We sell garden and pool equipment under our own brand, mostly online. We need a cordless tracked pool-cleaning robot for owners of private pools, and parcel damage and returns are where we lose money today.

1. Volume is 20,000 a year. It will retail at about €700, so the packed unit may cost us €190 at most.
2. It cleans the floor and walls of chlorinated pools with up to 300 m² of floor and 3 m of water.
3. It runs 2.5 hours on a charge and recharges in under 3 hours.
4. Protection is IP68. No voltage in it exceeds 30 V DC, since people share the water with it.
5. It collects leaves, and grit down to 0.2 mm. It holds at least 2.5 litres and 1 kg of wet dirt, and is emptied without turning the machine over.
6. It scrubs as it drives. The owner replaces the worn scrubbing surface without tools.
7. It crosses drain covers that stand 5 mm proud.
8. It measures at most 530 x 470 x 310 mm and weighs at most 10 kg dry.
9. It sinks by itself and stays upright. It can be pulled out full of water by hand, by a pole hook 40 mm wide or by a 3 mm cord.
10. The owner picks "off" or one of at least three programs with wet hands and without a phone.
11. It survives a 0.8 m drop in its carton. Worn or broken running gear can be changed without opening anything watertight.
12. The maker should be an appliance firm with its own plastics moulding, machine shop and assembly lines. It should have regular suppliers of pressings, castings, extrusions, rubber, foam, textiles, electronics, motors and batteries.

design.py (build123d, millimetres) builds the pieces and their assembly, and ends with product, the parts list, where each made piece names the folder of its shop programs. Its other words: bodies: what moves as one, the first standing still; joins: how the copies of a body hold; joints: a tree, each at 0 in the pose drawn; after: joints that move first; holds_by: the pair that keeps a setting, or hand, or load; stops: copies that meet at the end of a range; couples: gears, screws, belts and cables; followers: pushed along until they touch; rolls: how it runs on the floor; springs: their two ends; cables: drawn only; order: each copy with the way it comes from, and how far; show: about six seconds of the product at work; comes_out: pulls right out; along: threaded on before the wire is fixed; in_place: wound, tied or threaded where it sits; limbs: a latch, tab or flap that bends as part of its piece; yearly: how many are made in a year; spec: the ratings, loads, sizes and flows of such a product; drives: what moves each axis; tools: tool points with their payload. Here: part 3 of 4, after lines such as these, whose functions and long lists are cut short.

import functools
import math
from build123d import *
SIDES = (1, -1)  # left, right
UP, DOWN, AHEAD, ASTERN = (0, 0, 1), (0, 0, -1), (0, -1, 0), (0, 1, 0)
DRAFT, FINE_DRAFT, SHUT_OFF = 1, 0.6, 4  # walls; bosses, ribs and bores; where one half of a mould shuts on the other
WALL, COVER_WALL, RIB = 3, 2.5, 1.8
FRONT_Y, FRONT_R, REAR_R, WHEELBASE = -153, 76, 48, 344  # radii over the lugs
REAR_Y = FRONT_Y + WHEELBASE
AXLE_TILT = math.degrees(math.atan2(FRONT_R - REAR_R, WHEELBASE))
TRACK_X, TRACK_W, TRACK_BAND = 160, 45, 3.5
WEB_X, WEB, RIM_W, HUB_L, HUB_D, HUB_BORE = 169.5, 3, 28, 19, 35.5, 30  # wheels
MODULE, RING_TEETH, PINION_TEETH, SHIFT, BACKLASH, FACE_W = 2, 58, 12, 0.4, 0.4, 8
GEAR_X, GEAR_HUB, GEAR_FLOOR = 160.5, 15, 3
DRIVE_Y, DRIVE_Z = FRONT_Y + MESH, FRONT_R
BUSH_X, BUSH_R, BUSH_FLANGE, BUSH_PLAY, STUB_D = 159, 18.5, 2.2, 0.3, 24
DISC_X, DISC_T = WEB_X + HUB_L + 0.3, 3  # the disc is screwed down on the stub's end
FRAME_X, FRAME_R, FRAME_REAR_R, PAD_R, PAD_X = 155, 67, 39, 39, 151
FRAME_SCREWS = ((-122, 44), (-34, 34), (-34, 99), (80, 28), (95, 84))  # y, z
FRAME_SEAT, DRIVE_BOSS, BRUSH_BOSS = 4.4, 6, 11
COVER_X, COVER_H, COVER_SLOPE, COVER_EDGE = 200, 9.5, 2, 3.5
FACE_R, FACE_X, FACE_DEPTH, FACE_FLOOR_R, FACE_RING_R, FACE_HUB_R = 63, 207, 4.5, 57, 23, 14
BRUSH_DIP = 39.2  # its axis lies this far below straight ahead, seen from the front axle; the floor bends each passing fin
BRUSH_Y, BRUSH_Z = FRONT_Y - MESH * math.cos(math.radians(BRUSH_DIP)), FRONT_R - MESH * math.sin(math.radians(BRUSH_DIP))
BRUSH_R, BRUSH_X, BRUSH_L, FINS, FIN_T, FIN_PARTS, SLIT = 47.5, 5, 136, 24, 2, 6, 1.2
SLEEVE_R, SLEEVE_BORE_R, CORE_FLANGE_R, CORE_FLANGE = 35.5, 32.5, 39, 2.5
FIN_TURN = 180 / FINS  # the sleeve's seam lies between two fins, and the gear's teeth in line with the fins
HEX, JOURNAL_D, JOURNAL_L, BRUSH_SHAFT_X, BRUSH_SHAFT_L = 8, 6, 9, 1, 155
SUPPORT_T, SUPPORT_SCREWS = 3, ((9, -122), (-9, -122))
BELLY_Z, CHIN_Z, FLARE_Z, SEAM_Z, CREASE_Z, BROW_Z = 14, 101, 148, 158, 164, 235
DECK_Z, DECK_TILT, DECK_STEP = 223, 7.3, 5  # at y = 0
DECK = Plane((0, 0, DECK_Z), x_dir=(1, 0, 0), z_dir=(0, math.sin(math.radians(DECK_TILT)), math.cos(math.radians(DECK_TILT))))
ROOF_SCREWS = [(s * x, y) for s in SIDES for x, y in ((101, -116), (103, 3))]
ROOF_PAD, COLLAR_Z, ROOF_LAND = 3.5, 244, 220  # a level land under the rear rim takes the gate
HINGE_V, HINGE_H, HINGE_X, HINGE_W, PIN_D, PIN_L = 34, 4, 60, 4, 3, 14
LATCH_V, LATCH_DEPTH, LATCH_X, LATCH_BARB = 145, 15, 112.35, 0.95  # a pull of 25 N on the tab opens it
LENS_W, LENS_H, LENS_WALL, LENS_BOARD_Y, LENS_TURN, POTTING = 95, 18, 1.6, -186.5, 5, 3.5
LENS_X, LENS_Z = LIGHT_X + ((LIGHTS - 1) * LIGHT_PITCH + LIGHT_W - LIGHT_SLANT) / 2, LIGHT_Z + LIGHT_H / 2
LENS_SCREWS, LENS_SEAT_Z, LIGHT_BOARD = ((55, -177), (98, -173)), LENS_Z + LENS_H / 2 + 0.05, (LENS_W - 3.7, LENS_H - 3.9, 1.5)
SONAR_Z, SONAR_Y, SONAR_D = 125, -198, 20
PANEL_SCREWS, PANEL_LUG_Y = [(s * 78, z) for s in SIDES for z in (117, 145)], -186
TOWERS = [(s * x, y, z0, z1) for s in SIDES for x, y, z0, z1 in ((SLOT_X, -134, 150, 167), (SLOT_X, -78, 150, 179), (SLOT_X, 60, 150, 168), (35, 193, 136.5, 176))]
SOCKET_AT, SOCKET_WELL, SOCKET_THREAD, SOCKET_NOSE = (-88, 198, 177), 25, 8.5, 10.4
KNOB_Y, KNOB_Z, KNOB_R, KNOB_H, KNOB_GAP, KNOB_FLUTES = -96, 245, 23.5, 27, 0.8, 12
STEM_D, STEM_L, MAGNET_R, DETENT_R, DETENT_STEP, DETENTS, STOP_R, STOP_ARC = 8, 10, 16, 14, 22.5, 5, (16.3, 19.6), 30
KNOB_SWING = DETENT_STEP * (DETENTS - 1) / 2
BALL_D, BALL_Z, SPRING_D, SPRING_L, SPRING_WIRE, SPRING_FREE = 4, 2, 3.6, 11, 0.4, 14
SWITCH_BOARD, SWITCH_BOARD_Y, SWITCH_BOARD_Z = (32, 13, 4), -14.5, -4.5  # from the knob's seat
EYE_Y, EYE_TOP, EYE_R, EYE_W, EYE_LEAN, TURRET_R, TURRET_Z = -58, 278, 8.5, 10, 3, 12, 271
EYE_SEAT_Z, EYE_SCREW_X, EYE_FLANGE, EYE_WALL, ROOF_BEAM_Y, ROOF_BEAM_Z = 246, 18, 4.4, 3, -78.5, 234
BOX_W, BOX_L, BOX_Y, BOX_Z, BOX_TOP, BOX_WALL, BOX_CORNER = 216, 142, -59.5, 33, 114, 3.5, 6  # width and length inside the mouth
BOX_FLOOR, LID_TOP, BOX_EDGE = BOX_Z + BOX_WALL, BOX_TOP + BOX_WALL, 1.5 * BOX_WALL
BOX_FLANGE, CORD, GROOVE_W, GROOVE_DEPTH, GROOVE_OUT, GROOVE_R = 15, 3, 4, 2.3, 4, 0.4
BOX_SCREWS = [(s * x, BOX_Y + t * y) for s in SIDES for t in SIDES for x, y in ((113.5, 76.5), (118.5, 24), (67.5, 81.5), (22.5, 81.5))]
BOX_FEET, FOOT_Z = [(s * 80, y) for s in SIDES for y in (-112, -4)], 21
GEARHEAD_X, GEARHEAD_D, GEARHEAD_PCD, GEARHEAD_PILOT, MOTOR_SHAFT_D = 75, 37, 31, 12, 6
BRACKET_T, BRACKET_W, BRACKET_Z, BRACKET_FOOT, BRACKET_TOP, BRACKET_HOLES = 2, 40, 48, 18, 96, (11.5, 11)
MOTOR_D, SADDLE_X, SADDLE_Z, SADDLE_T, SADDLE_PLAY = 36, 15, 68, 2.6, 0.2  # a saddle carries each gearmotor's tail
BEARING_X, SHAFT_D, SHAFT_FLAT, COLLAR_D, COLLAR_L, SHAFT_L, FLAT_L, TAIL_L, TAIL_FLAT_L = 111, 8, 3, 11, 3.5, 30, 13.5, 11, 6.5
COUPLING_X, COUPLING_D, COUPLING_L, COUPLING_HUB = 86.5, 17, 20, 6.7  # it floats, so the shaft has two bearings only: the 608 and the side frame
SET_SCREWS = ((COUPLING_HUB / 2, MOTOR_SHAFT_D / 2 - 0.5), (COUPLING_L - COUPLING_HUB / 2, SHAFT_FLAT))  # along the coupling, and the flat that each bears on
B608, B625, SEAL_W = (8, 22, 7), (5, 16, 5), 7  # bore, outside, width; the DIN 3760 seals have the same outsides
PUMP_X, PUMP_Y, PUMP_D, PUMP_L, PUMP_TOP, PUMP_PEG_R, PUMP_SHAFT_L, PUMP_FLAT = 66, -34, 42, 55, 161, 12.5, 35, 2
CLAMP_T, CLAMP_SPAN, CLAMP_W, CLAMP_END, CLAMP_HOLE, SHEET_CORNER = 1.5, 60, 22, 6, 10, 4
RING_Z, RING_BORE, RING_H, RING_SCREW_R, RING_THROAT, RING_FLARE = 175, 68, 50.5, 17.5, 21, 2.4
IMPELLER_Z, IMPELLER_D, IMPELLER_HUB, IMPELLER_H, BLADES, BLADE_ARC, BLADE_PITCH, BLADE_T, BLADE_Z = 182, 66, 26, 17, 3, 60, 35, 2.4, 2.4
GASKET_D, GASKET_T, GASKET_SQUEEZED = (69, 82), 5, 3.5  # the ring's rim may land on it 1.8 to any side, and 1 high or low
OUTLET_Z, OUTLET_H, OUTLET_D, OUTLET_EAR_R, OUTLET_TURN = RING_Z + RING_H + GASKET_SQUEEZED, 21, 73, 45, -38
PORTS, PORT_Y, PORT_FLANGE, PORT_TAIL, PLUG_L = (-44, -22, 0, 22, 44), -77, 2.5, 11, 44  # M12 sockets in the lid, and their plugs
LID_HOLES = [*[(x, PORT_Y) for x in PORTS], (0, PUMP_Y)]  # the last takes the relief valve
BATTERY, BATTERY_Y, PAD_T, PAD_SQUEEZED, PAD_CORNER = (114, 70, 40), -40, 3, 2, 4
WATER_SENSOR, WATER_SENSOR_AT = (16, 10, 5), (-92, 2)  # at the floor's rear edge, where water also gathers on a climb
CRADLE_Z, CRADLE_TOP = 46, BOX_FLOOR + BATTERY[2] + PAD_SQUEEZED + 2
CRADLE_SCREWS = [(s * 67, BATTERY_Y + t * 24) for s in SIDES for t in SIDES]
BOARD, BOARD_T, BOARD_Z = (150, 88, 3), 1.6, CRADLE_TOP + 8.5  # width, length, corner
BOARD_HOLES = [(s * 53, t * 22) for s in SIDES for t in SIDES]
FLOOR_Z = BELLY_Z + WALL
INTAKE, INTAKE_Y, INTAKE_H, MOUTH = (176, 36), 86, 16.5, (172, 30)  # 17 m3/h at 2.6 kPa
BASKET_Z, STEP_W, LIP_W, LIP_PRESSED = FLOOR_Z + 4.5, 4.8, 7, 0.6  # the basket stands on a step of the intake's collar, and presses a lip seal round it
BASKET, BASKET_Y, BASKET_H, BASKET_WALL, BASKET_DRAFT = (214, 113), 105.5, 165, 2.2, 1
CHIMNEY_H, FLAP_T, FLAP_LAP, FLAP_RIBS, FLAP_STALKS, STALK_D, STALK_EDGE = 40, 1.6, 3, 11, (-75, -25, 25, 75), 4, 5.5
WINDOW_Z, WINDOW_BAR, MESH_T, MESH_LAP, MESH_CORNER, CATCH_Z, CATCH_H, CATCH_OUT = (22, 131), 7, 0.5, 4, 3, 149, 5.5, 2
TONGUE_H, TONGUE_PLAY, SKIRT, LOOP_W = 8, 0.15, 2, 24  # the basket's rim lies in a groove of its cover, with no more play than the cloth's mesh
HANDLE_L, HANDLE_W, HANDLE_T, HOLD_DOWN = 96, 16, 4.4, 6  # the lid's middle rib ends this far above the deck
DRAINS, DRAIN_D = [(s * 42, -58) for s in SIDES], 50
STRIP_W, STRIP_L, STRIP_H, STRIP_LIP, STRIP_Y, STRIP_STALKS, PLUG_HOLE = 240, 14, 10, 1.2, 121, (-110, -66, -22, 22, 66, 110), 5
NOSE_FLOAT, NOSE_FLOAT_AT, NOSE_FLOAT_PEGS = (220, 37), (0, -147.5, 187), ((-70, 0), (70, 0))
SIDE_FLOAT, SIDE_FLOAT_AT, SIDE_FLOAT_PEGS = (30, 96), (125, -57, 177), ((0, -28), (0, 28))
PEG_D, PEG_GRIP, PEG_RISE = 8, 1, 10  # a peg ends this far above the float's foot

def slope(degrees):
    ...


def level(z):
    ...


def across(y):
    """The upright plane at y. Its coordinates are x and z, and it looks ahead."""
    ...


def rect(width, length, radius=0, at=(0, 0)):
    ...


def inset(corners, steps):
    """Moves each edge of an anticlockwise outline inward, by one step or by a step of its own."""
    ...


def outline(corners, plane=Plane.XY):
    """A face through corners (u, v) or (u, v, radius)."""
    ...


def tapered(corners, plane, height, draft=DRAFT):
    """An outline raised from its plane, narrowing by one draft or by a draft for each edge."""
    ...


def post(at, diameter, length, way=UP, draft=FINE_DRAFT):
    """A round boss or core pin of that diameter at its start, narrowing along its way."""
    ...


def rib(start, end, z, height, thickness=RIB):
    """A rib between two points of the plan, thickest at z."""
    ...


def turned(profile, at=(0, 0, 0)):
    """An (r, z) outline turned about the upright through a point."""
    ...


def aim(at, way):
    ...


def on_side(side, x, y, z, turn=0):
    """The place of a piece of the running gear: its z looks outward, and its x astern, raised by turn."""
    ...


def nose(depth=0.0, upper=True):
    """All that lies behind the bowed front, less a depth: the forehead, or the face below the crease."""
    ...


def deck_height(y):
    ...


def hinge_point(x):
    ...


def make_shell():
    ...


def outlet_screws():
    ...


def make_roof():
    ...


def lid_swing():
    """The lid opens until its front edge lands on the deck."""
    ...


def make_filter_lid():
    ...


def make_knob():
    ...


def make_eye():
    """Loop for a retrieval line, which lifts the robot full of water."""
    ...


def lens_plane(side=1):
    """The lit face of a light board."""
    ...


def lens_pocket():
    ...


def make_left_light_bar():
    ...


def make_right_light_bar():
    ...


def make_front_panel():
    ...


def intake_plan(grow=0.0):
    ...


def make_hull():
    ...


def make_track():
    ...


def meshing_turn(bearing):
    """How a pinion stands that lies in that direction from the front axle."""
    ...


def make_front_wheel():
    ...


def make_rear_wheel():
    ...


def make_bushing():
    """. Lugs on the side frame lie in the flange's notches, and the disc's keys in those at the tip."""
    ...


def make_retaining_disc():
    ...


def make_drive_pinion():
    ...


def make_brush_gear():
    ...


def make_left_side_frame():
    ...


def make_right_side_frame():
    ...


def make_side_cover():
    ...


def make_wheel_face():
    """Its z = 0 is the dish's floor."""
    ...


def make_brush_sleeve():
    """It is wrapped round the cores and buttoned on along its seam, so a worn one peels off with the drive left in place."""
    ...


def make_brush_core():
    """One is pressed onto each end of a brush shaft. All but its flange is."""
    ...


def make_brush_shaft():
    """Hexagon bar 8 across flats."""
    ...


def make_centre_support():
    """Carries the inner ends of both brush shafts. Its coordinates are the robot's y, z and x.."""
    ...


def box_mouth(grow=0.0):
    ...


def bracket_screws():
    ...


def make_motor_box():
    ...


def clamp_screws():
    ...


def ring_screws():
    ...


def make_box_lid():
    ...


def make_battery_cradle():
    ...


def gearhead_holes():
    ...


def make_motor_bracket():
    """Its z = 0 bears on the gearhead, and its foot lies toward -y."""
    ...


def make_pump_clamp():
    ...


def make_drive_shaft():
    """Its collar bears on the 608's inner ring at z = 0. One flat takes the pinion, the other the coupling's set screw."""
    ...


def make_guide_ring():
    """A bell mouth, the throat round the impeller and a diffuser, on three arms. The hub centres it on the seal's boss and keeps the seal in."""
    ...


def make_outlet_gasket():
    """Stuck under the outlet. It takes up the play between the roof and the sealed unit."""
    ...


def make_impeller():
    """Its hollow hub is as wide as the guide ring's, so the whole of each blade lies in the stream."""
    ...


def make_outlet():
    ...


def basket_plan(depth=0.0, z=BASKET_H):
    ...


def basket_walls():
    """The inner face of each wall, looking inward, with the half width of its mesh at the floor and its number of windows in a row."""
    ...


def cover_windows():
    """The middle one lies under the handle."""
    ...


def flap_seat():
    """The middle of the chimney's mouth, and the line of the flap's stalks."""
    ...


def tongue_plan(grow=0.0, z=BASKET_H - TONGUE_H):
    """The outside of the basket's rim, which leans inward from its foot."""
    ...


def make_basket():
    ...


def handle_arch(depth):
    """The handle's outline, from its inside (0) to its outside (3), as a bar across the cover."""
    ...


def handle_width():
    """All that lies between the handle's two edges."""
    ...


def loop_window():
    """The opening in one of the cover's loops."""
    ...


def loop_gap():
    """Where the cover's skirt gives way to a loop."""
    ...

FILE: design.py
def make_basket_cover():
    """Its groove holds the basket's walls in and stiffens its edges. Two loops hook under the basket's catches; a pull on the handle swings them further on."""
    face, tip = tongue_plan(TONGUE_PLAY)[0][0], CATCH_Z - BASKET_H - 6
    loop = [(face - 0.15, 0), (face, -TONGUE_H), (face + 0.1, tip + 2), (face + 1, tip), (face + 3.5, tip), (face + 3.5, tip + 1.5), (face + SKIRT, tip + 3), (face + SKIRT - 0.15, 0)]
    with BuildPart() as cover:
        add(tapered(tongue_plan(TONGUE_PLAY + SKIRT), level(-TONGUE_H), TONGUE_H + COVER_WALL))
        add(tapered(tongue_plan(TONGUE_PLAY), level(-TONGUE_H), TONGUE_H), mode=Mode.SUBTRACT)
        add(tapered(basket_plan(BASKET_WALL + TONGUE_PLAY), Plane.XY, -TONGUE_H, BASKET_DRAFT).cut(tapered(basket_plan(BASKET_WALL + TONGUE_PLAY + SKIRT), Plane.XY, -TONGUE_H, -DRAFT)))
        with PolarLocations(0, 2):
            add(loop_gap(), mode=Mode.SUBTRACT)
            add((Solid.extrude(outline(loop, across(LOOP_W)), (0, -2 * LOOP_W, 0)) & tapered(rect(20, LOOP_W, at=(face, 0)), Plane.XY, tip - 1, FINE_DRAFT)).cut(loop_window()))
        add(handle_arch(3).cut(handle_arch(0)) & handle_width())
        add([tapered(rect(2, BASKET[1] - 4, at=(s * (HANDLE_L / 2 - 0.5), 0)), level(COVER_WALL), 9, (FINE_DRAFT, 78, FINE_DRAFT, 78)) for s in SIDES])
        extrude([outline(window) for window in cover_windows()], COVER_WALL, UP, mode=Mode.SUBTRACT)
    return cover.part


def make_intake_seal():
    """It is stretched round the step of the intake's collar. Its lip looks inward, so the suction presses it onto the basket's floor."""
    top = BASKET_Z - FLOOR_Z + LIP_PRESSED
    section = [(0, 0), (LIP_W, 0), (LIP_W, 2.2), (2.6, top), (2, top - 0.8), (LIP_W - 1.6, 1.9), (LIP_W - 1.6, 1.5), (0, 1.5)]
    with BuildPart() as seal:
        path = outline(intake_plan(STEP_W - 0.2)).outer_wire()
        with BuildSketch(Plane(path @ 0, x_dir=(path % 0).cross(Vector(UP)), z_dir=-(path % 0))):
            add(outline(section))
        sweep(path=path)
    return seal.part


def mesh_panel(width, height):
    with BuildPart() as mesh:
        with BuildSketch():
            RectangleRounded(width, height, MESH_CORNER)
        extrude(amount=MESH_T)
    return mesh.part


def make_long_mesh():
    return mesh_panel(2 * round(basket_walls()[0][1] - 0.5), WINDOW_Z[1] - WINDOW_Z[0] + 2 * MESH_LAP)


def make_short_mesh():
    return mesh_panel(2 * round(basket_walls()[2][1] - 0.5), WINDOW_Z[1] - WINDOW_Z[0] + 2 * MESH_LAP)


def make_cover_mesh():
    return mesh_panel(190, 92)


def make_intake_flap():
    """Barbed stalks, on its y = 0, are pulled through the chimney's top. Ribs keep it from being pushed back through the mouth."""
    neck, barb = STALK_D / 2, STALK_D / 2 + 0.6
    stalk = [(0, 0), (0, -BASKET_WALL - 7), (1, -BASKET_WALL - 7), (1.1, -BASKET_WALL - 3.5), (barb, -BASKET_WALL - 0.8), (barb, -BASKET_WALL), (neck, -BASKET_WALL), (neck, 0)]
    tip = STALK_EDGE + MOUTH[1] + FLAP_LAP
    with BuildPart() as flap:
        with BuildSketch():
            with Locations((0, (tip - STALK_EDGE) / 2)):
                RectangleRounded(MOUTH[0] + 10, tip + STALK_EDGE, 5)
        extrude(amount=FLAP_T)
        with GridLocations(MOUTH[0] / FLAP_RIBS, 0, FLAP_RIBS, 1):
            add(rib((0, STALK_EDGE + 3), (0, tip - 1), FLAP_T, 4.5, 1.6))
        add([turned(stalk, (x, 0, 0)) for x in FLAP_STALKS])
    return flap.part


def make_drain_flap():
    """Suction holds it shut; out of the water it lets the hull drain."""
    with BuildPart() as flap:
        with BuildSketch(Plane.XZ):
            Polygon((0, -1.5), (DRAIN_D / 2 - 1, -1.5), (DRAIN_D / 2, -0.8), (DRAIN_D / 2, 0), (PLUG_HOLE / 2, 0), (PLUG_HOLE / 2, WALL), (3.3, WALL), (3.3, WALL + 0.8), (1.2, WALL + 4), (1.2, WALL + 8), (0, WALL + 8), align=None)
        revolve(axis=Axis.Z)
    return flap.part


def make_suction_strip():
    """A rubber skirt behind the intake, on barbed stalks. 1 N folds 50 mm of its lip flat, so it slips over drain covers and gravel."""
    neck = PLUG_HOLE / 2
    with BuildPart() as strip:
        add(tapered(rect(STRIP_W, STRIP_L), Plane.XY, -COVER_WALL, (DRAFT, DRAFT, DRAFT, 45)))
        add(tapered(rect(STRIP_W - 6, STRIP_LIP, at=(0, STRIP_L / 2 - STRIP_LIP)), level(-COVER_WALL), COVER_WALL - STRIP_H, (20, DRAFT, 20, DRAFT)))
        add([turned([(0, 0), (neck, 0), (neck, WALL), (neck + 0.7, WALL), (neck + 0.7, WALL + 0.8), (1.6, WALL + 3.8), (0, WALL + 3.8)], (x, 0, 0)) for x in STRIP_STALKS])
    return strip.part


def float_blank(size, pegs):
    with BuildPart() as block:
        add(tapered(rect(*size, 6), Plane.XY, 60, 1.5))
        add([post(at, PEG_D - PEG_GRIP, 60, draft=-FINE_DRAFT) for at in pegs], mode=Mode.SUBTRACT)
    return block.part


def make_nose_float():
    """Its top bears on the inside of the forehead."""
    with BuildPart() as block:
        add(float_blank(NOSE_FLOAT, NOSE_FLOAT_PEGS))
        add(nose(WALL).moved(Pos(NOSE_FLOAT_AT).inverse()), mode=Mode.INTERSECT)
        split(bisect_by=level(41), keep=Keep.BOTTOM)
    return block.part


def make_side_float():
    """Its top bears on the underside of the shoulder."""
    with BuildPart() as block:
        add(float_blank(SIDE_FLOAT, SIDE_FLOAT_PEGS))
        split(bisect_by=Plane(DECK.offset(-DECK_STEP - WALL).origin - SIDE_FLOAT_AT, z_dir=DECK.z_dir), keep=Keep.BOTTOM)
    return block.part


def make_battery_pad():
    with BuildPart() as pad:
        with BuildSketch():
            RectangleRounded(BATTERY[0] - 14, BATTERY[1] - 14, PAD_CORNER)
        extrude(amount=PAD_T)
    return pad.part


def make_socket_cap():
    with BuildPart() as cap:
        with BuildSketch(Plane.XZ):
            grip = SOCKET_NOSE / 2 - 0.3
            Polygon((grip + 0.7, 0), (7.6, 0), (7.4, 6.5), (9, 6.5), (9, 8.5), (0, 8.5), (0, 6), (grip, 6), (grip, 0.8), align=None)
        revolve(axis=Axis.Z)
    return cap.part


def make_detent_spring():
    return ring(SPRING_D - 2 * SPRING_WIRE, SPRING_D, SPRING_L)


# ---------------------------------------------------------------- boards


def bare_board(size, holes=()):
    with BuildPart() as board:
        with BuildSketch():
            RectangleRounded(*size)
            if holes:
                with Locations(*holes):
                    Circle(1.6, mode=Mode.SUBTRACT)
        extrude(amount=BOARD_T)
    return board.part


def make_main_board():
    return bare_board(BOARD, BOARD_HOLES)


def make_light_board():
    return bare_board(LIGHT_BOARD)


def make_switch_board():
    return bare_board(SWITCH_BOARD)


def make_light_potting():
    with BuildPart() as resin:
        add(lens_pocket().moved(lens_plane().location.inverse()))
        split(bisect_by=level(-BOARD_T), keep=Keep.BOTTOM)
        split(bisect_by=level(-BOARD_T - POTTING), keep=Keep.TOP)
    return resin.part


def make_switch_potting():
    with BuildPart() as resin:
        add(tapered(inset(rect(*SWITCH_BOARD), -0.15 - BOARD_T * slope(FINE_DRAFT)), Plane.XY, -POTTING, -FINE_DRAFT))
    return resin.part


# ---------------------------------------------------------------- bought parts


def ring(bore, outside, width, z=0.0):
    with BuildPart() as part:
        with BuildSketch(level(z)):
            Circle(outside / 2)
            if bore:
                Circle(bore / 2, mode=Mode.SUBTRACT)
        extrude(amount=width)
    return part.part


def lathe_part(*profile):
    with BuildPart() as part:
        with BuildSketch(Plane.XZ):
            Polygon(*profile, align=None)
        revolve(axis=Axis.Z)
    return part.part


def pan_screw(d, length, head, height, point):
    with BuildPart() as screw:
        add(lathe_part((0, -length), (d * (0.1 if point else 0.39), -length), (d / 2, d * (0.8 if point else 0.12) - length), (d / 2, 0), (head / 2, 0), (head / 2, 0.55 * height), (0.32 * head, height), (0, height)))
        with PolarLocations(0, 2, angular_range=180):
            add(tapered(rect(0.5 * head, 0.12 * head), level(height), -0.5 * height, (30, 0, 30, 0)), mode=Mode.SUBTRACT)
    return screw.part


def tapping_screw(d, length):
    return pan_screw(d, length, 1.9 * d, 0.83 * d, True)


def machine_screw(d, length):
    return pan_screw(d, length, *{2.5: (5, 2.1), 3: (5.6, 2.4)}[d], False)


def shaft_seal(bore, outside):
    """Its back is at z = 0. Its open side, with the spring, looks along z toward the water, whose pressure closes the lip."""
    lip, rim = bore / 2, outside / 2
    return lathe_part((lip, 1), (lip + 3, 0.5), (lip + 3, 0), (rim, 0), (rim, SEAL_W), (rim - 1.5, SEAL_W), (rim - 1.5, 3), (lip + 2, 3), (lip + 2, SEAL_W - 1), (lip, SEAL_W - 1))


def make_coupling():
    """Two hubs and the cross-slotted disc between them are drawn as one."""
    radius, motor, shaft = COUPLING_D / 2, MOTOR_SHAFT_D / 2, SHAFT_D / 2
    with BuildPart() as coupling:
        add(lathe_part((motor, 0), (radius, 0), (radius, COUPLING_L), (shaft, COUPLING_L), (shaft, COUPLING_L - COUPLING_HUB), (0, COUPLING_L - COUPLING_HUB), (0, COUPLING_HUB), (motor, COUPLING_HUB)))
        add([post((0, 0, z), 3, radius + 1, (1, 0, 0), 0) for z, _ in SET_SCREWS], mode=Mode.SUBTRACT)  # M3
    return coupling.part


def make_box_seal():
    with BuildPart() as seal:
        path = outline(box_mouth(GROOVE_OUT)).outer_wire()
        with BuildSketch(Plane(path @ 0, x_dir=Vector(UP).cross(path % 0), z_dir=path % 0)):
            Circle(CORD / 2)
        sweep(path=path)
    return seal.part


def make_gearmotor():
    with BuildPart() as motor:
        add(lathe_part((0, -72), (MOTOR_D / 2 - 1, -72), (MOTOR_D / 2, -71), (MOTOR_D / 2, -30), (GEARHEAD_D / 2, -30), (GEARHEAD_D / 2, 0), (GEARHEAD_PILOT / 2, 0), (GEARHEAD_PILOT / 2, 3), (MOTOR_SHAFT_D / 2 + 0.03, 3), (MOTOR_SHAFT_D / 2 + 0.03, -8), (15, -8), (15, -28), (0, -28)))
        add([post(at, 3, 7, DOWN, 0) for at in gearhead_holes()], mode=Mode.SUBTRACT)
    return motor.part


def make_gearmotor_output():
    with BuildPart() as output:
        add(lathe_part((0, -12.1), (12, -12.1), (12, -8.1), (MOTOR_SHAFT_D / 2 - 0.01, -8.1), (MOTOR_SHAFT_D / 2 - 0.01, 17.5), (MOTOR_SHAFT_D / 2 - 0.5, 18), (0, 18)))
        with Locations((MOTOR_SHAFT_D / 2 - 0.5, 0, 6)):
            Box(2, 6, 13, align=(Align.MIN, Align.CENTER, Align.MIN), mode=Mode.SUBTRACT)
    return output.part


def make_pump_motor():
    with BuildPart() as motor:
        add(lathe_part((0, -PUMP_L), (PUMP_D / 2 - 1, -PUMP_L), (PUMP_D / 2, 1 - PUMP_L), (PUMP_D / 2, -1), (PUMP_D / 2 - 1, 0), (5.5, 0), (5.5, -0.5), (2.53, -0.5), (2.53, -8), (10.5, -8), (10.5, -44), (2.53, -44), (2.53, -51), (0, -51)))
        add([post((s * PUMP_PEG_R, 0, 0), 3, 5, DOWN, 0) for s in SIDES], mode=Mode.SUBTRACT)
    return motor.part


def make_pump_rotor():
    with BuildPart() as rotor:
        add(lathe_part((0, -50.9), (2.5, -50.9), (2.5, -43.9), (10, -43.9), (10, -8.1), (2.5, -8.1), (2.5, PUMP_SHAFT_L - 0.4), (2.1, PUMP_SHAFT_L), (1.25, PUMP_SHAFT_L), (1.25, PUMP_SHAFT_L - 8), (0, PUMP_SHAFT_L - 8)))
        with Locations((PUMP_FLAT, 0, IMPELLER_Z - PUMP_TOP - 1)):
            Box(2, 6, 20, align=(Align.MIN, Align.CENTER, Align.MIN), mode=Mode.SUBTRACT)
    return rotor.part


def soft_block(size, radius):
    with BuildPart() as block:
        Box(*size, align=(Align.CENTER, Align.CENTER, Align.MIN))
        fillet(block.edges(), radius)
    return block.part


def make_lock_nut():
    with BuildPart() as nut:
        with BuildSketch():
            RegularPolygon(7.5, 6, major_radius=False)
            Circle(6, mode=Mode.SUBTRACT)
        extrude(amount=4)
    return nut.part


def make_port():
    return lathe_part((0, -PORT_TAIL), (4.5, -PORT_TAIL), (4.5, -9), (6, -9), (6, 0), (8.5, 0), (8.5, PORT_FLANGE), (6, PORT_FLANGE), (6, 11.5), (4.2, 11.5), (4.2, 4), (0, 4))


def make_plug():
    """Its z = 0 bears on the port's flange."""
    return lathe_part((6, 0), (7.3, 0), (7.3, 12), (6, 13), (6, 30), (3.5, PLUG_L), (0, PLUG_L), (0, 9), (6, 9))


def make_charge_socket():
    """It goes in from inside the shell and takes its nut outside, so its lead and plug pass no hole. Its flange bears at z = 0."""
    return lathe_part((0, -12), (4.5, -12), (4.5, -2.5), (8.5, -2.5), (8.5, 0), (6, 0), (6, SOCKET_THREAD), (SOCKET_NOSE / 2, SOCKET_THREAD), (SOCKET_NOSE / 2, 14), (4, 14), (4, 7), (1, 7), (1, 12), (0, 12))


def make_relief_valve():
    """It lets out the gas of a failing cell, and its hole serves the leak test."""
    return lathe_part((2.5, -9), (6, -9), (6, 0), (8.5, 0), (8.5, 6), (7, 8), (0, 8), (0, 4), (2.5, 4))


def make_sonar():
    return lathe_part((0, 1.5), (7.5, 1.5), (7.7, 0.8), (8.3, 0.8), (8.5, 1.8), (SONAR_D / 2 - 0.6, 1.8), (SONAR_D / 2, 1), (SONAR_D / 2, -10), (SONAR_D / 2 + 2, -10), (SONAR_D / 2 + 2, -12), (5, -12), (4, -17), (0, -17))


def make_ball():
    with BuildPart() as ball:
        Sphere(BALL_D / 2)
    return ball.part


if __name__ == "__main__":
    track, front_wheel, rear_wheel, bushing, disc = make_track(), make_front_wheel(), make_rear_wheel(), make_bushing(), make_retaining_disc()
    side_cover, wheel_face, pinion, brush_gear = make_side_cover(), make_wheel_face(), make_drive_pinion(), make_brush_gear()
    sleeve, core, brush_shaft, drive_shaft, bracket = make_brush_sleeve(), make_brush_core(), make_brush_shaft(), make_drive_shaft(), make_motor_bracket()
    gearmotor, gearmotor_output, pump_motor, pump_rotor, clamp = make_gearmotor(), make_gearmotor_output(), make_pump_motor(), make_pump_rotor(), make_pump_clamp()
    coupling, gasket = make_coupling(), make_outlet_gasket()
    guide_ring, impeller, outlet, drain_flap, side_float = make_guide_ring(), make_impeller(), make_outlet(), make_drain_flap(), make_side_float()
    long_mesh, short_mesh, light_board, light_potting = make_long_mesh(), make_short_mesh(), make_light_board(), make_light_potting()
    port, plug, lock_nut, hinge_pin, set_screw = make_port(), make_plug(), make_lock_nut(), ring(0, PIN_D, PIN_L), ring(0, 3, 4, -4)
    outer_608, inner_608, seal_8 = ring(12.5, *B608[1:]), ring(B608[0], 12.5, B608[2]), shaft_seal(*B608[:2])
    outer_625, inner_625, seal_5 = ring(8.5, *B625[1:]), ring(B625[0], 8.5, B625[2]), shaft_seal(*B625[:2])
    t29, t29_long, t35, t35_short, t42, t42_long = (tapping_screw(*size) for size in ((2.9, 9.5), (2.9, 13), (3.5, 13), (3.5, 9.5), (4.2, 13), (4.2, 16)))
    m3, m3_short, m25 = machine_screw(3, 10), machine_screw(3, 6), machine_screw(2.5, 8)

    axles = [(s, y, z) for y, z in ((FRONT_Y, FRONT_R), (REAR_Y, REAR_R)) for s in SIDES]
    front = lambda s, x: on_side(s, x, FRONT_Y, FRONT_R, -AXLE_TILT)
    drive = lambda s, x: on_side(s, x, DRIVE_Y, DRIVE_Z, 90 + meshing_turn(0))
    brush = lambda s, x: on_side(s, x, BRUSH_Y, BRUSH_Z, meshing_turn(180 + BRUSH_DIP))
    roller = lambda s, x: brush(s, x) * Rot(0, 0, 180 + FIN_TURN)
    motor = lambda s: Plane((s * GEARHEAD_X, DRIVE_Y, DRIVE_Z), x_dir=(0, s, 0), z_dir=(s, 0, 0)).location
    pump = lambda s, z: Pos(s * PUMP_X, PUMP_Y, z)
    knob, basket = Pos(0, KNOB_Y, KNOB_Z), Pos(0, BASKET_Y, BASKET_Z)
    meshes = [basket * plane.location * Pos(0, sum(WINDOW_Z) / 2) for plane, _, _ in basket_walls()]

    assembly = Compound(children=[
        make_hull(),  # Hull-1
        make_shell(),  # Shell-1
        make_roof(),  # Roof-1
        DECK.location * make_filter_lid(),  # Filter lid-1
        *[aim(hinge_point(s * HINGE_X - PIN_L / 2), (1, 0, 0)) * hinge_pin for s in SIDES],  # Hinge pin
        make_front_panel(),  # Front panel-1
        aim((0, SONAR_Y, SONAR_Z), AHEAD) * make_sonar(),  # Ultrasonic sensor-1
        make_left_light_bar(),  # Left light bar-1
        make_right_light_bar(),  # Right light bar-1
        *[lens_plane(s).offset(-BOARD_T).location * light_board for s in SIDES],  # Light board
        *[lens_plane(s).location * Rot(0, 0, 90 - 90 * s) * light_potting for s in SIDES],  # Light potting
        knob * make_knob(),  # Knob-1
        knob * Pos(0, -MAGNET_R, KNOB_GAP) * ring(0, 6, 3),  # Magnet-1
        knob * aim((0, 0, -STEM_L - 0.3), DOWN) * ring(4.3, 12, 1),  # Knob washer-1
        knob * aim((0, 0, -STEM_L - 1.3), DOWN) * t42,  # Knob screw-1
        knob * Pos(0, DETENT_R, BALL_Z) * make_ball(),  # Detent ball-1
        knob * Pos(0, DETENT_R, BALL_Z - BALL_D / 2 - SPRING_L) * make_detent_spring(),  # Detent spring-1
        knob * Pos(0, SWITCH_BOARD_Y, SWITCH_BOARD_Z - BOARD_T) * make_switch_board(),  # Switch board-1
        knob * Pos(0, SWITCH_BOARD_Y, SWITCH_BOARD_Z - BOARD_T) * make_switch_potting(),  # Switch potting-1
        Pos(0, EYE_Y, EYE_SEAT_Z) * make_eye(),  # Eye-1
        *[pump(s, OUTLET_Z) * Rot(0, 0, OUTLET_TURN * s) * outlet for s in SIDES],  # Outlet
        *[pump(s, OUTLET_Z - GASKET_T) * gasket for s in SIDES],  # Outlet gasket
        Pos(SOCKET_AT) * Pos(0, 0, -WALL) * make_charge_socket(),  # Charge socket-1
        Pos(SOCKET_AT) * Pos(0, 0, SOCKET_THREAD - WALL) * make_socket_cap(),  # Socket cap-1
        Pos(SOCKET_AT) * lock_nut,  # Socket nut-1
        on_side(1, FRAME_X, FRONT_Y, FRONT_R) * make_left_side_frame(),  # Left side frame-1
        on_side(-1, FRAME_X, FRONT_Y, FRONT_R) * make_right_side_frame(),  # Right side frame-1
        *[front(s, TRACK_X) * track for s in SIDES],  # Track
        *[front(s, WEB_X) * front_wheel for s in SIDES],  # Front wheel
        *[on_side(s, WEB_X, REAR_Y, REAR_R, -AXLE_TILT) * rear_wheel for s in SIDES],  # Rear wheel
        *[on_side(s, BUSH_X, y, z) * bushing for s, y, z in axles],  # Bushing
        *[on_side(s, DISC_X, y, z) * disc for s, y, z in axles],  # Retaining disc
        *[front(s, FACE_X - FACE_DEPTH) * wheel_face for s in SIDES],  # Wheel face
        *[front(s, COVER_X) * side_cover for s in SIDES],  # Side cover
        *[drive(s, GEAR_X) * pinion for s in SIDES],  # Drive pinion
        *[brush(s, GEAR_X) * brush_gear for s in SIDES],  # Brush gear
        *[roller(s, BRUSH_X) * sleeve for s in SIDES],  # Brush sleeve
        *[roller(s, BRUSH_X - CORE_FLANGE) * core for s in SIDES],  # Brush core
        *[roller(s, BRUSH_X + BRUSH_L + CORE_FLANGE) * Rot(180, 0, 0) * core for s in SIDES],  # Brush core
        *[roller(s, BRUSH_SHAFT_X) * brush_shaft for s in SIDES],  # Brush shaft
        Plane.YZ.location * make_centre_support(),  # Centre support-1
        make_motor_box(),  # Motor box-1
        make_box_lid(),  # Box lid-1
        Pos(0, 0, BOX_TOP - GROOVE_DEPTH / 2) * make_box_seal(),  # Box seal-1
        *[motor(s) * bracket for s in SIDES],  # Motor bracket
        *[motor(s) * gearmotor for s in SIDES],  # Gearmotor
        *[drive(s, GEARHEAD_X) * gearmotor_output for s in SIDES],  # Gearmotor output
        *[drive(s, BEARING_X) * drive_shaft for s in SIDES],  # Drive shaft
        *[drive(s, COUPLING_X) * coupling for s in SIDES],  # Coupling
        *[drive(s, COUPLING_X) * aim((flat + 4, 0, z), (1, 0, 0)) * set_screw for s in SIDES for z, flat in SET_SCREWS],  # Set screw
        *[drive(s, BEARING_X) * outer_608 for s in SIDES],  # Drive bearing outer
        *[drive(s, BEARING_X) * inner_608 for s in SIDES],  # Drive bearing inner
        *[drive(s, BEARING_X + B608[2]) * seal_8 for s in SIDES],  # Drive seal
        *[pump(s, PUMP_TOP) * pump_motor for s in SIDES],  # Pump motor
        *[pump(s, PUMP_TOP) * pump_rotor for s in SIDES],  # Pump rotor
        *[pump(s, PUMP_TOP) * outer_625 for s in SIDES],  # Pump bearing outer
        *[pump(s, PUMP_TOP) * inner_625 for s in SIDES],  # Pump bearing inner
        *[pump(s, RING_Z - SEAL_W) * seal_5 for s in SIDES],  # Pump seal
        *[pump(s, PUMP_TOP - PUMP_L - CLAMP_T) * clamp for s in SIDES],  # Pump clamp
        *[pump(s, RING_Z) * guide_ring for s in SIDES],  # Guide ring
        *[pump(s, IMPELLER_Z) * impeller for s in SIDES],  # Impeller
        *[Pos(x, PORT_Y, LID_TOP) * port for x in PORTS],  # Port
        *[Pos(x, PORT_Y, LID_TOP + PORT_FLANGE) * plug for x in PORTS],  # Plug
        Pos(*LID_HOLES[-1], LID_TOP) * make_relief_valve(),  # Relief valve-1
        *[aim((x, y, BOX_TOP), DOWN) * lock_nut for x, y in LID_HOLES],  # Port nut
        Pos(0, BATTERY_Y, BOX_FLOOR) * soft_block(BATTERY, 5),  # Battery-1
        Pos(0, BATTERY_Y, BOX_FLOOR + BATTERY[2]) * make_battery_pad(),  # Battery pad-1
        make_battery_cradle(),  # Battery cradle-1
        Pos(0, BATTERY_Y, BOARD_Z) * make_main_board(),  # Main board-1
        Pos(-89, BATTERY_Y, BOX_FLOOR) * soft_block((24, 36, 9), 3),  # Desiccant-1
        Pos(*WATER_SENSOR_AT, BOX_FLOOR) * soft_block(WATER_SENSOR, 1),  # Water sensor-1
        basket * make_basket(),  # Basket-1
        basket * Pos(0, 0, BASKET_H) * make_basket_cover(),  # Basket cover-1
        *[place * long_mesh for place in meshes[:2]],  # Long mesh
        *[place * short_mesh for place in meshes[2:]],  # Short mesh
        basket * Pos(0, 0, BASKET_H - MESH_T) * make_cover_mesh(),  # Cover mesh-1
        basket * Pos(0, flap_seat()[1], CHIMNEY_H) * make_intake_flap(),  # Intake flap-1
        *[Pos(x, y, BELLY_Z) * drain_flap for x, y in DRAINS],  # Drain flap
        Pos(0, 0, FLOOR_Z) * make_intake_seal(),  # Intake seal-1
        Pos(0, STRIP_Y, BELLY_Z) * make_suction_strip(),  # Suction strip-1
        Pos(NOSE_FLOAT_AT) * make_nose_float(),  # Nose float-1
        *[Pos(s * SIDE_FLOAT_AT[0], *SIDE_FLOAT_AT[1:]) * side_float for s in SIDES],  # Side float
        *[aim((x, y, z1 - WALL), DOWN) * t29_long for x, y, _, z1 in TOWERS],  # Shell screw
        *[aim((x, y, deck_height(y) - ROOF_PAD), DOWN) * t29 for x, y in ROOF_SCREWS],  # Roof screw
        *[aim((x, y, OUTLET_Z), DOWN) * t29 for x, y in outlet_screws()],  # Outlet screw
        *[aim((s * EYE_SCREW_X, EYE_Y, EYE_SEAT_Z - EYE_FLANGE), DOWN) * t29_long for s in SIDES],  # Eye screw
        *[aim((s * x, y, LENS_Z + LENS_H / 2 - LENS_WALL + 0.15), DOWN) * t29 for s in SIDES for x, y in LENS_SCREWS],  # Light screw
        *[aim((x, PANEL_LUG_Y + 3.6 - (z - CHIN_Z) * slope(FINE_DRAFT), z), ASTERN) * t29 for x, z in PANEL_SCREWS],  # Panel screw
        *[on_side(s, FRAME_X + FRAME_SEAT, y, z) * t42 for s in SIDES for y, z in FRAME_SCREWS],  # Frame screw
        *[on_side(s, DISC_X + DISC_T, y, z) * t42_long for s, y, z in axles],  # Wheel screw
        *[drive(s, BEARING_X + SHAFT_L + GEAR_FLOOR) * m3 for s in SIDES],  # Pinion screw
        *[brush(s, BRUSH_SHAFT_X + BRUSH_SHAFT_L + GEAR_FLOOR) * m3 for s in SIDES],  # Brush screw
        *[aim((x, y, BELLY_Z - WALL), DOWN) * t35 for x, y in SUPPORT_SCREWS],  # Support screw
        *[aim((x, y, FOOT_Z - WALL), DOWN) * t42 for x, y in BOX_FEET],  # Foot screw
        *[Pos(x, y, LID_TOP) * t35 for x, y in BOX_SCREWS],  # Box screw
        *[Pos(x, y, BRACKET_Z + BRACKET_T) * t35_short for x, y in bracket_screws()],  # Bracket screw
        *[motor(s) * Pos(x, y, BRACKET_T) * m3_short for s in SIDES for x, y in gearhead_holes()],  # Motor screw
        *[Pos(x, y, CRADLE_Z + COVER_WALL) * t35_short for x, y in CRADLE_SCREWS],  # Cradle screw
        *[Pos(x, BATTERY_Y + y, BOARD_Z + BOARD_T) * t29 for x, y in BOARD_HOLES],  # Board screw
        *[aim((x, y, PUMP_TOP - PUMP_L - CLAMP_T), DOWN) * t29 for x, y in clamp_screws()],  # Clamp screw
        *[Pos(x, y, RING_Z + COVER_WALL) * t29 for x, y in ring_screws()],  # Ring screw
        *[pump(s, IMPELLER_Z + IMPELLER_H) * m25 for s in SIDES],  # Impeller screw
    ])


def made(name, material, finish, **more):
    return {name: {"folder": name.lower().replace(" ", "_"), "material": material, "finish": finish, **more}}


def screws(size, *names):
    return {f"{name} screw": {"bought": size, "material": "stainless steel 316", "finish": "stainless steel"} for name in names}


def copies(name, count, first=1):
    return [f"{name}-{k}" for k in range(first, first + count)]


def put(names, way, travel):
    return {"put": [names] if isinstance(names, str) else names, "from": list(way), "travel": travel}


def tapped(d, pitch, start, end, male=False):
    return {"male": male, "d": d, "pitch": pitch, "from": list(start), "to": list(end)}


WHITE, LIGHT_GREY, DARK_GREY, BLACK, BLUE, NATURAL = (f"#{rgb} plastic" for rgb in ("e8eaed", "cdd0d5", "45494f", "24262a", "1652c8", "f0eee6"))
SILVER = "#b2b5bb paint"
GEARMOTOR = "brushless gear motor 37 mm, 24 V 10 W, 30:1, 125 rpm, 0.55 N m"
PUMP_MOTOR = "brushless motor 42 x 55, 24 V 30 W, 2800 rpm, 0.08 N m"
HANDS = ((1, "left", 1), (2, "right", -1))  # number of the copy, name, side
X_AXIS = [1, 0, 0]
WHEEL_SPEED = 150  # degrees a second, 0.19 m/s
PUMP_SPEED = 12000  # the 2000 rpm at which the drivers hold the pumps
LATCH_BEND = 3


def drive_steps(n, side):
    out = (side, 0, 0)
    return [
        {"group": f"gearmotor {n}", "steps": [{"put": [f"Gearmotor-{n}", f"Gearmotor output-{n}"]}, put(f"Motor bracket-{n}", out, 25), put(copies("Motor screw", 4, 4 * n - 3), out, 15)]},
        put(f"@gearmotor {n}", UP, 80),
        put(copies("Bracket screw", 2, 2 * n - 1), UP, 80),
        put(f"Coupling-{n}", out, 45),
        put(f"Drive shaft-{n}", out, 35),
        put(copies("Set screw", 2, 2 * n - 1), (0, math.cos(math.radians(90 + meshing_turn(0))), math.sin(math.radians(90 + meshing_turn(0)))), 45),
        put([f"Drive bearing outer-{n}", f"Drive bearing inner-{n}"], out, 40),
        put(f"Drive seal-{n}", out, 30),
    ]


def pump_steps(n):
    return [
        put([f"Pump bearing outer-{n}", f"Pump bearing inner-{n}"], DOWN, 65),
        put([f"Pump motor-{n}", f"Pump rotor-{n}"], DOWN, 95),
        put(f"Pump clamp-{n}", DOWN, 15),
        put(copies("Clamp screw", 2, 2 * n - 1), DOWN, 15),
        put(f"Pump seal-{n}", UP, 35),
    ]


def light_steps(n, hand):
    bar = f"{hand.capitalize()} light bar-1"
    return [
        {"group": f"{hand} light", "steps": [{"put": [bar]}, put(f"Light board-{n}", ASTERN, 25), {"put": [f"Light potting-{n}"], "in_place": "poured"}]},
        {"put": [f"@{hand} light"], "path": [[0, 5, 0], [0, 0, -45]]},
        put(copies("Light screw", 2, 2 * n - 1), DOWN, 40),
    ]


def side_steps(n, hand, side):
    out, inward = (side, 0, 0), (-side, 0, 0)
    return [
        {"group": f"{hand} brush", "steps": [{"put": [f"Brush shaft-{n}"]}, put(f"Brush core-{n}", inward, 75), put(f"Brush core-{n + 2}", out, 85), {"put": [f"Brush sleeve-{n}"], "in_place": "wound"}]},
        put(f"@{hand} brush", out, 175),
        put(f"{hand.capitalize()} side frame-1", out, 30),
        put(copies("Frame screw", len(FRAME_SCREWS), 5 * n - 4), out, 60),
        put([f"Drive pinion-{n}", f"Brush gear-{n}"], out, 75),
        put([f"Pinion screw-{n}", f"Brush screw-{n}"], out, 70),
        put([f"Bushing-{n}", f"Bushing-{n + 2}"], out, 45),
        put([f"Front wheel-{n}", f"Rear wheel-{n}"], out, 45),
        put([f"Retaining disc-{n}", f"Retaining disc-{n + 2}"], out, 20),
        put([f"Wheel screw-{n}", f"Wheel screw-{n + 2}"], out, 30),
        {"put": [f"Track-{n}"], "in_place": "wound"},  # the endless track is stretched over both wheels
        put(f"Wheel face-{n}", out, 45),
        put(f"Side cover-{n}", out, 60),
    ]


def cable(d, *points):
    return {"d": d, "finish": "black rubber", "through": [["hull", list(at), list(way)] for at, way in points]}


def to_plug(k, *points):
    """A cable that ends in the plug on a port."""
    return cable(4, *points, ((PORTS[k], PORT_Y, LID_TOP + PORT_FLANGE + PLUG_L), DOWN))


product = {
    "name": "Tracked cordless pool cleaning robot",
    "yearly": 20000,
    "pieces": {
        **made("Hull", "ASA", LIGHT_GREY),
        **made("Shell", "ASA", WHITE),
        **made("Roof", "ASA", WHITE),
        **made("Filter lid", "ASA", WHITE),
        **made("Front panel", "ASA", "#888d95 plastic"),
        **made("Left light bar", "PC", "#22b9f2 plastic"),
        **made("Right light bar", "PC", "#22b9f2 plastic"),
        **made("Knob", "ASA", WHITE),
        **made("Eye", "PP-GF30", "#686c76 plastic"),
        **made("Outlet", "ASA", "#2a9fd8 plastic"),
        **made("Outlet gasket", "foam", "black foam"),
        **made("Socket cap", "silicone", "grey rubber"),
        **made("Detent spring", "stainless steel 316", "stainless steel"),
        **made("Left side frame", "PP-GF30", DARK_GREY),
        **made("Right side frame", "PP-GF30", DARK_GREY),
        **made("Track", "TPU", "#2b2e33 plastic"),
        **made("Front wheel", "acetal (POM)", DARK_GREY),
        **made("Rear wheel", "acetal (POM)", DARK_GREY),
        **made("Bushing", "HDPE", NATURAL),
        **made("Retaining disc", "PP-GF30", LIGHT_GREY),
        **made("Wheel face", "ABS", SILVER),
        **made("Side cover", "ABS", SILVER),
        **made("Drive pinion", "acetal (POM)", NATURAL),
        **made("Brush gear", "acetal (POM)", NATURAL),
        **made("Brush sleeve", "TPE", "#54585e plastic"),
        **made("Brush core", "acetal (POM)", BLUE),
        **made("Brush shaft", "stainless steel 316", "stainless steel"),
        **made("Centre support", "acetal (POM)", BLACK),
        **made("Motor box", "PC-ABS V0", BLACK),
        **made("Box lid", "PC-ABS V0", BLACK),
        **made("Motor bracket", "galvanised steel DX51D", "zinc steel"),
        **made("Pump clamp", "galvanised steel DX51D", "zinc steel"),
        **made("Drive shaft", "stainless steel 316", "stainless steel"),
        **made("Guide ring", "PP-GF30", DARK_GREY),
        **made("Impeller", "PP-GF30", BLUE),
        **made("Battery cradle", "PC-ABS V0", DARK_GREY),
        **made("Battery pad", "foam", "black foam"),
        **made("Main board", "FR4", "green"),
        **made("Light board", "FR4", "green"),
        **made("Switch board", "FR4", "green"),
        **made("Basket", "ABS", LIGHT_GREY),
        **made("Basket cover", "ABS", LIGHT_GREY),
        **made("Long mesh", "fabric", "white fabric"),  # polyester filter cloth, 150 microns
        **made("Short mesh", "fabric", "white fabric"),
        **made("Cover mesh", "fabric", "white fabric"),
        **made("Intake flap", "silicone", "grey rubber"),
        **made("Drain flap", "rubber EPDM", "black rubber"),
        **made("Intake seal", "silicone", "grey rubber"),
        **made("Suction strip", "rubber EPDM", "black rubber"),
        **made("Nose float", "foam", "white foam"),
        **made("Side float", "foam", "white foam"),
        "Gearmotor": {"bought": GEARMOTOR, "finish": "steel", "grams": 340, "threads": [tapped(3, 0.5, (*at, 0), (*at, -7)) for at in gearhead_holes()]},
        "Gearmotor output": {"bought": GEARMOTOR, "finish": "steel", "grams": 20},
        "Pump motor": {"bought": PUMP_MOTOR, "finish": "blackened steel", "grams": 260},
        "Pump rotor": {"bought": PUMP_MOTOR, "finish": "stainless steel", "material": "stainless steel 316", "grams": 90, "threads": [tapped(2.5, 0.45, (0, 0, PUMP_SHAFT_L), (0, 0, PUMP_SHAFT_L - 8))]},
        "Coupling": {"bought": "Oldham coupling 17 x 20, bores 6 and 8, 2.2 N m, 1 mm offset", "material": "aluminium 6061-T6", "finish": "aluminium", "grams": 9, "threads": [tapped(3, 0.5, (COUPLING_D / 2, 0, z), (flat + 0.5, 0, z)) for z, flat in SET_SCREWS]},
        "Drive bearing outer": {"bought": "BEARING 608"},
        "Drive bearing inner": {"bought": "BEARING 608"},
        "Pump bearing outer": {"bought": "BEARING 625"},
        "Pump bearing inner": {"bought": "BEARING 625"},
        "Drive seal": {"bought": "double-lip shaft seal DIN 3760 8 x 22 x 7, FKM, stainless spring, greased", "material": "rubber FKM", "finish": "brown rubber", "grams": 4},
        "Pump seal": {"bought": "double-lip shaft seal DIN 3760 5 x 16 x 7, FKM, stainless spring, greased", "material": "rubber FKM", "finish": "brown rubber", "grams": 2},
        "Box seal": {"bought": "O-ring 230 x 3, EPDM", "material": "rubber EPDM", "finish": "black rubber", "grams": 6},
        "Battery": {"bought": "Li-ion battery pack 6S2P 18650, 22.2 V 6.4 Ah 142 Wh, with protection board and thermistor", "finish": "#2c6fd0 plastic", "grams": 640},
        "Desiccant": {"bought": "self-adhesive silica gel pouch 5 g", "material": "fabric", "finish": "white fabric", "grams": 6},
        "Water sensor": {"bought": "water leak sensor 16 x 10 x 5, two stainless contacts, 3.3 V, with lead", "material": "PC", "finish": BLACK, "grams": 2},
        # Each port and its plug have a key of their own
        "Port": {"bought": "panel socket M12 IP68, 4 poles, 30 V 4 A, with O-ring and leads", "material": "PBT-GF30", "finish": BLACK, "grams": 6, "threads": [tapped(12, 1.5, (0, 0, 0), (0, 0, -9), True), tapped(12, 1, (0, 0, PORT_FLANGE), (0, 0, 11.5), True)]},
        "Plug": {"bought": "cable plug M12 IP68, 4 poles, 30 V 4 A, moulded on its lead", "material": "PBT-GF30", "finish": BLACK, "grams": 7, "threads": [tapped(12, 1, (0, 0, 0), (0, 0, 9))]},
        "Relief valve": {"bought": "pressure relief valve M12x1.5 IP68, opens outward at 0.3 bar, with O-ring", "material": "PBT-GF30", "finish": BLACK, "grams": 3, "threads": [tapped(12, 1.5, (0, 0, 0), (0, 0, -9), True)]},
        "Port nut": {"bought": "lock nut M12x1.5", "material": "PBT-GF30", "finish": BLACK, "grams": 1, "threads": [tapped(12, 1.5, (0, 0, 0), (0, 0, 4))]},
        "Socket nut": {"bought": "lock nut M12x1.5", "material": "PBT-GF30", "finish": BLACK, "grams": 1, "threads": [tapped(12, 1.5, (0, 0, 0), (0, 0, 4))]},
        "Charge socket": {"bought": "rear-mounted panel socket IP68, 2 poles, 30 V 5 A, M12, with moulded lead", "material": "PBT-GF30", "finish": BLACK, "grams": 8, "threads": [tapped(12, 1.5, (0, 0, 0), (0, 0, SOCKET_THREAD), True)]},
        "Ultrasonic sensor": {"bought": "underwater ultrasonic range sensor IP68, 3.3 V 0.05 W, serial output", "material": "PC", "finish": "#9a9fa6 plastic", "grams": 14},
        "Light potting": {"bought": "polyurethane potting resin", "material": "TPU", "finish": BLACK, "grams": 5},
        "Switch potting": {"bought": "polyurethane potting resin for the switch board", "material": "TPU", "finish": BLACK, "grams": 2},
        "Magnet": {"bought": "hard ferrite disc magnet 6 x 3, Y30", "finish": "blackened steel", "grams": 0.4},  # 18 mT at its Hall switch, 2 at the next
        "Detent ball": {"bought": "BALL 4", "material": "stainless steel 316"},
        "Knob washer": {"bought": "wide washer ISO 7093 M4", "material": "stainless steel 316", "finish": "stainless steel", "grams": 1},
        "Hinge pin": {"bought": "ISO2338 3x14", "material": "stainless steel 316"},
        # The set screws and all M2.5 and M3 screws carry a locking patch
        "Set screw": {"bought": "ISO4026 M3x4", "material": "stainless steel 316", "finish": "stainless steel"},
        **screws("TAPPING 2.9x9.5", "Roof", "Outlet", "Light", "Panel", "Board", "Clamp", "Ring"),
        **screws("TAPPING 2.9x13", "Shell", "Eye"),
        **screws("TAPPING 3.5x9.5", "Bracket", "Cradle"),
        **screws("TAPPING 3.5x13", "Support", "Box"),
        **screws("TAPPING 4.2x13", "Knob", "Frame", "Foot"),
        **screws("TAPPING 4.2x16", "Wheel"),
        **screws("ISO7045 M3x10", "Pinion", "Brush"),
        **screws("ISO7045 M3x6", "Motor"),
        **screws("ISO7045 M2.5x8", "Impeller"),
    },
    "bodies": {
        "hull": ["Hull-1"],
        **{f"{hand} {body}": [f"{name}-{n}" for name in names] + {"brush": [f"Brush core-{n + 2}"], "pinion": copies("Set screw", 2, 2 * n - 1)}.get(body, []) for n, hand, _ in HANDS for body, names in {
            "wheel": ["Front wheel", "Wheel face"],
            "idler": ["Rear wheel"],
            "pinion": ["Drive pinion", "Pinion screw", "Drive shaft", "Coupling", "Gearmotor output", "Drive bearing inner"],
            "brush": ["Brush sleeve", "Brush core", "Brush shaft", "Brush gear", "Brush screw"],
            "pump": ["Impeller", "Impeller screw", "Pump rotor", "Pump bearing inner"],
        }.items()},
        "knob": ["Knob-1", "Magnet-1", "Knob washer-1", "Knob screw-1"],
        "detent": ["Detent ball-1"],
        "lid": ["Filter lid-1", *copies("Hinge pin", 2)],
        "basket": ["Basket-1", "Basket cover-1", *copies("Long mesh", 2), *copies("Short mesh", 2), "Cover mesh-1", "Intake flap-1"],
    },
    # The bearings' inner rings are a push fit on their shafts, and the mesh is solvent-bonded into its frames
    "joins": [
        *[[f"{a}-{n}", b if "-" in b else f"{b}-{n}", how] for n, _, _ in HANDS for a, b, how in (
            ("Wheel face", "Front wheel", "snap"), ("Drive bearing outer", "Motor box-1", "press"), ("Drive bearing inner", "Drive shaft", "press"), ("Drive seal", "Motor box-1", "press"),
            ("Pump bearing outer", "Box lid-1", "press"), ("Pump bearing inner", "Pump rotor", "press"), ("Pump seal", "Box lid-1", "press"), ("Hinge pin", "Filter lid-1", "snap"),
            ("Long mesh", "Basket-1", "glue"), ("Short mesh", "Basket-1", "glue"), ("Drain flap", "Hull-1", "snap"), ("Side float", "Shell-1", "press"), ("Light potting", "Light board", "glue"), ("Outlet gasket", "Outlet", "glue"))],
        *[[f"Brush core-{n + k}", f"{other}-{n}", how] for n, _, _ in HANDS for k in (0, 2) for other, how in (("Brush shaft", "press"), ("Brush sleeve", "snap"))],
        *[[f"Side cover-{n}", f"{hand.capitalize()} side frame-1", "snap"] for n, hand, _ in HANDS],
        # A light board is bedded in glue on its ledge before the resin is poured
        *[[f"Light {piece}-{n}", f"{hand.capitalize()} light bar-1", "glue"] for n, hand, _ in HANDS for piece in ("board", "potting")],
        ["Switch potting-1", "Roof-1", "glue"], ["Switch potting-1", "Switch board-1", "glue"], ["Magnet-1", "Knob-1", "glue"], ["Ultrasonic sensor-1", "Front panel-1", "glue"],
        ["Socket cap-1", "Charge socket-1", "press"], ["Nose float-1", "Shell-1", "press"], ["Desiccant-1", "Motor box-1", "glue"], ["Water sensor-1", "Motor box-1", "glue"], ["Battery pad-1", "Battery-1", "glue"],
        ["Basket cover-1", "Basket-1", "snap"], ["Cover mesh-1", "Basket cover-1", "glue"], ["Intake flap-1", "Basket-1", "snap"],
        ["Intake seal-1", "Hull-1", "press"], ["Suction strip-1", "Hull-1", "snap"],
    ],
    "joints": [
        *[{"name": f"{hand} {body}", "type": "hinge", "on": "hull", "moves": f"{hand} {body}", "at": [s * x, y, z], "axis": axis} for _, hand, s in HANDS for body, x, y, z, axis in (
            ("wheel", WEB_X, FRONT_Y, FRONT_R, X_AXIS), ("idler", WEB_X, REAR_Y, REAR_R, X_AXIS), ("pinion", GEAR_X, DRIVE_Y, DRIVE_Z, X_AXIS),
            ("brush", GEAR_X, BRUSH_Y, BRUSH_Z, X_AXIS), ("pump", PUMP_X, PUMP_Y, IMPELLER_Z, list(UP)))],
        {"name": "knob", "type": "hinge", "on": "hull", "moves": "knob", "at": [0, KNOB_Y, KNOB_Z], "axis": list(UP), "range": [-KNOB_SWING, KNOB_SWING], "holds_by": ["Detent ball-1", "Knob-1"]},
        {"name": "detent", "type": "slide", "on": "hull", "moves": "detent", "at": [0, KNOB_Y + DETENT_R, KNOB_Z + BALL_Z], "axis": list(UP), "range": [-1.5, 0]},
        {"name": "lid", "type": "hinge", "on": "hull", "moves": "lid", "at": list(hinge_point(0)), "axis": X_AXIS, "range": [0, lid_swing()], "after": {"left latch": LATCH_BEND, "right latch": LATCH_BEND}, "holds_by": "hand"},
        {"name": "basket", "type": "slide", "on": "hull", "moves": "basket", "at": [0, BASKET_Y, BASKET_Z], "axis": list(UP), "range": [0, 220], "comes_out": True, "holds_by": "hand", "after": {"lid": lid_swing(), "left latch": LATCH_BEND, "right latch": LATCH_BEND}},
    ],
    "limbs": [
        *[{"name": f"{hand} latch", "of": "Filter lid-1", "box": [[s * LATCH_X - 3, LATCH_V - 8, -20], [s * LATCH_X + 3, LATCH_V + 8, 4]], "at": list(DECK.from_local_coords((s * (LATCH_X - 1), LATCH_V, 4))), "axis": list(DECK.y_dir * s), "range": [0, LATCH_BEND]} for _, hand, s in HANDS],
        {"name": "flap", "of": "Intake flap-1", "box": [[-95, STALK_EDGE, -1], [95, 45, 7]], "at": [0, BASKET_Y + flap_seat()[1] + STALK_EDGE, BASKET_Z + CHIMNEY_H + FLAP_T], "axis": X_AXIS, "range": [0, 60]},
    ],
    "stops": [
        {"joint": "knob", "at": KNOB_SWING, "between": ["Knob-1", "Roof-1"]}, {"joint": "knob", "at": -KNOB_SWING, "between": ["Knob-1", "Roof-1"]},
        {"joint": "lid", "at": 0, "between": ["Filter lid-1", "Shell-1"]}, {"joint": "lid", "at": lid_swing(), "between": ["Filter lid-1", "Shell-1"]},
        {"joint": "basket", "at": 0, "between": ["Basket-1", "Hull-1"]},
    ],
    "couples": [couple for n, hand, _ in HANDS for couple in (
        {"follows": f"{hand} pinion", "drive": f"{hand} wheel", "ratio": RING_TEETH / PINION_TEETH, "between": [f"Drive pinion-{n}", f"Front wheel-{n}"]},
        {"follows": f"{hand} brush", "drive": f"{hand} wheel", "ratio": RING_TEETH / PINION_TEETH, "between": [f"Brush gear-{n}", f"Front wheel-{n}"]},
        {"follows": f"{hand} idler", "drive": f"{hand} wheel", "between": [f"Rear wheel-{n}", f"Front wheel-{n}"], "belt": f"Track-{n}"},
    )],
    "followers": [{"joint": "detent", "between": ["Detent ball-1", "Knob-1"], "toward": 1}],
    "springs": [{"copy": "Detent spring-1", "from": ["hull", [0, KNOB_Y + DETENT_R, KNOB_Z + BALL_Z - BALL_D / 2 - SPRING_L]], "to": ["detent", [0, KNOB_Y + DETENT_R, KNOB_Z + BALL_Z - BALL_D / 2]]}],
    # It is the tracks that run on the floor, and these wheels run in the tracks
    "rolls": {"along": list(AHEAD), "wheels": [[f"{hand} wheel", f"Front wheel-{n}"] for n, hand, _ in HANDS]},
    "drives": [drive for n, hand, _ in HANDS for drive in (
        {"joint": f"{hand} wheel", "by": [f"Gearmotor-{n}", f"Gearmotor output-{n}"], "rated": 2.2, "peak": 5, "speed": WHEEL_SPEED},
        {"joint": f"{hand} pump", "by": [f"Pump motor-{n}", f"Pump rotor-{n}"], "rated": 0.08, "peak": 0.11, "speed": PUMP_SPEED},
    )],
    "tools": [{"on": "Basket-1", "at": [0, BASKET_Y, BASKET_Z + 40], "payload_kg": 1}],
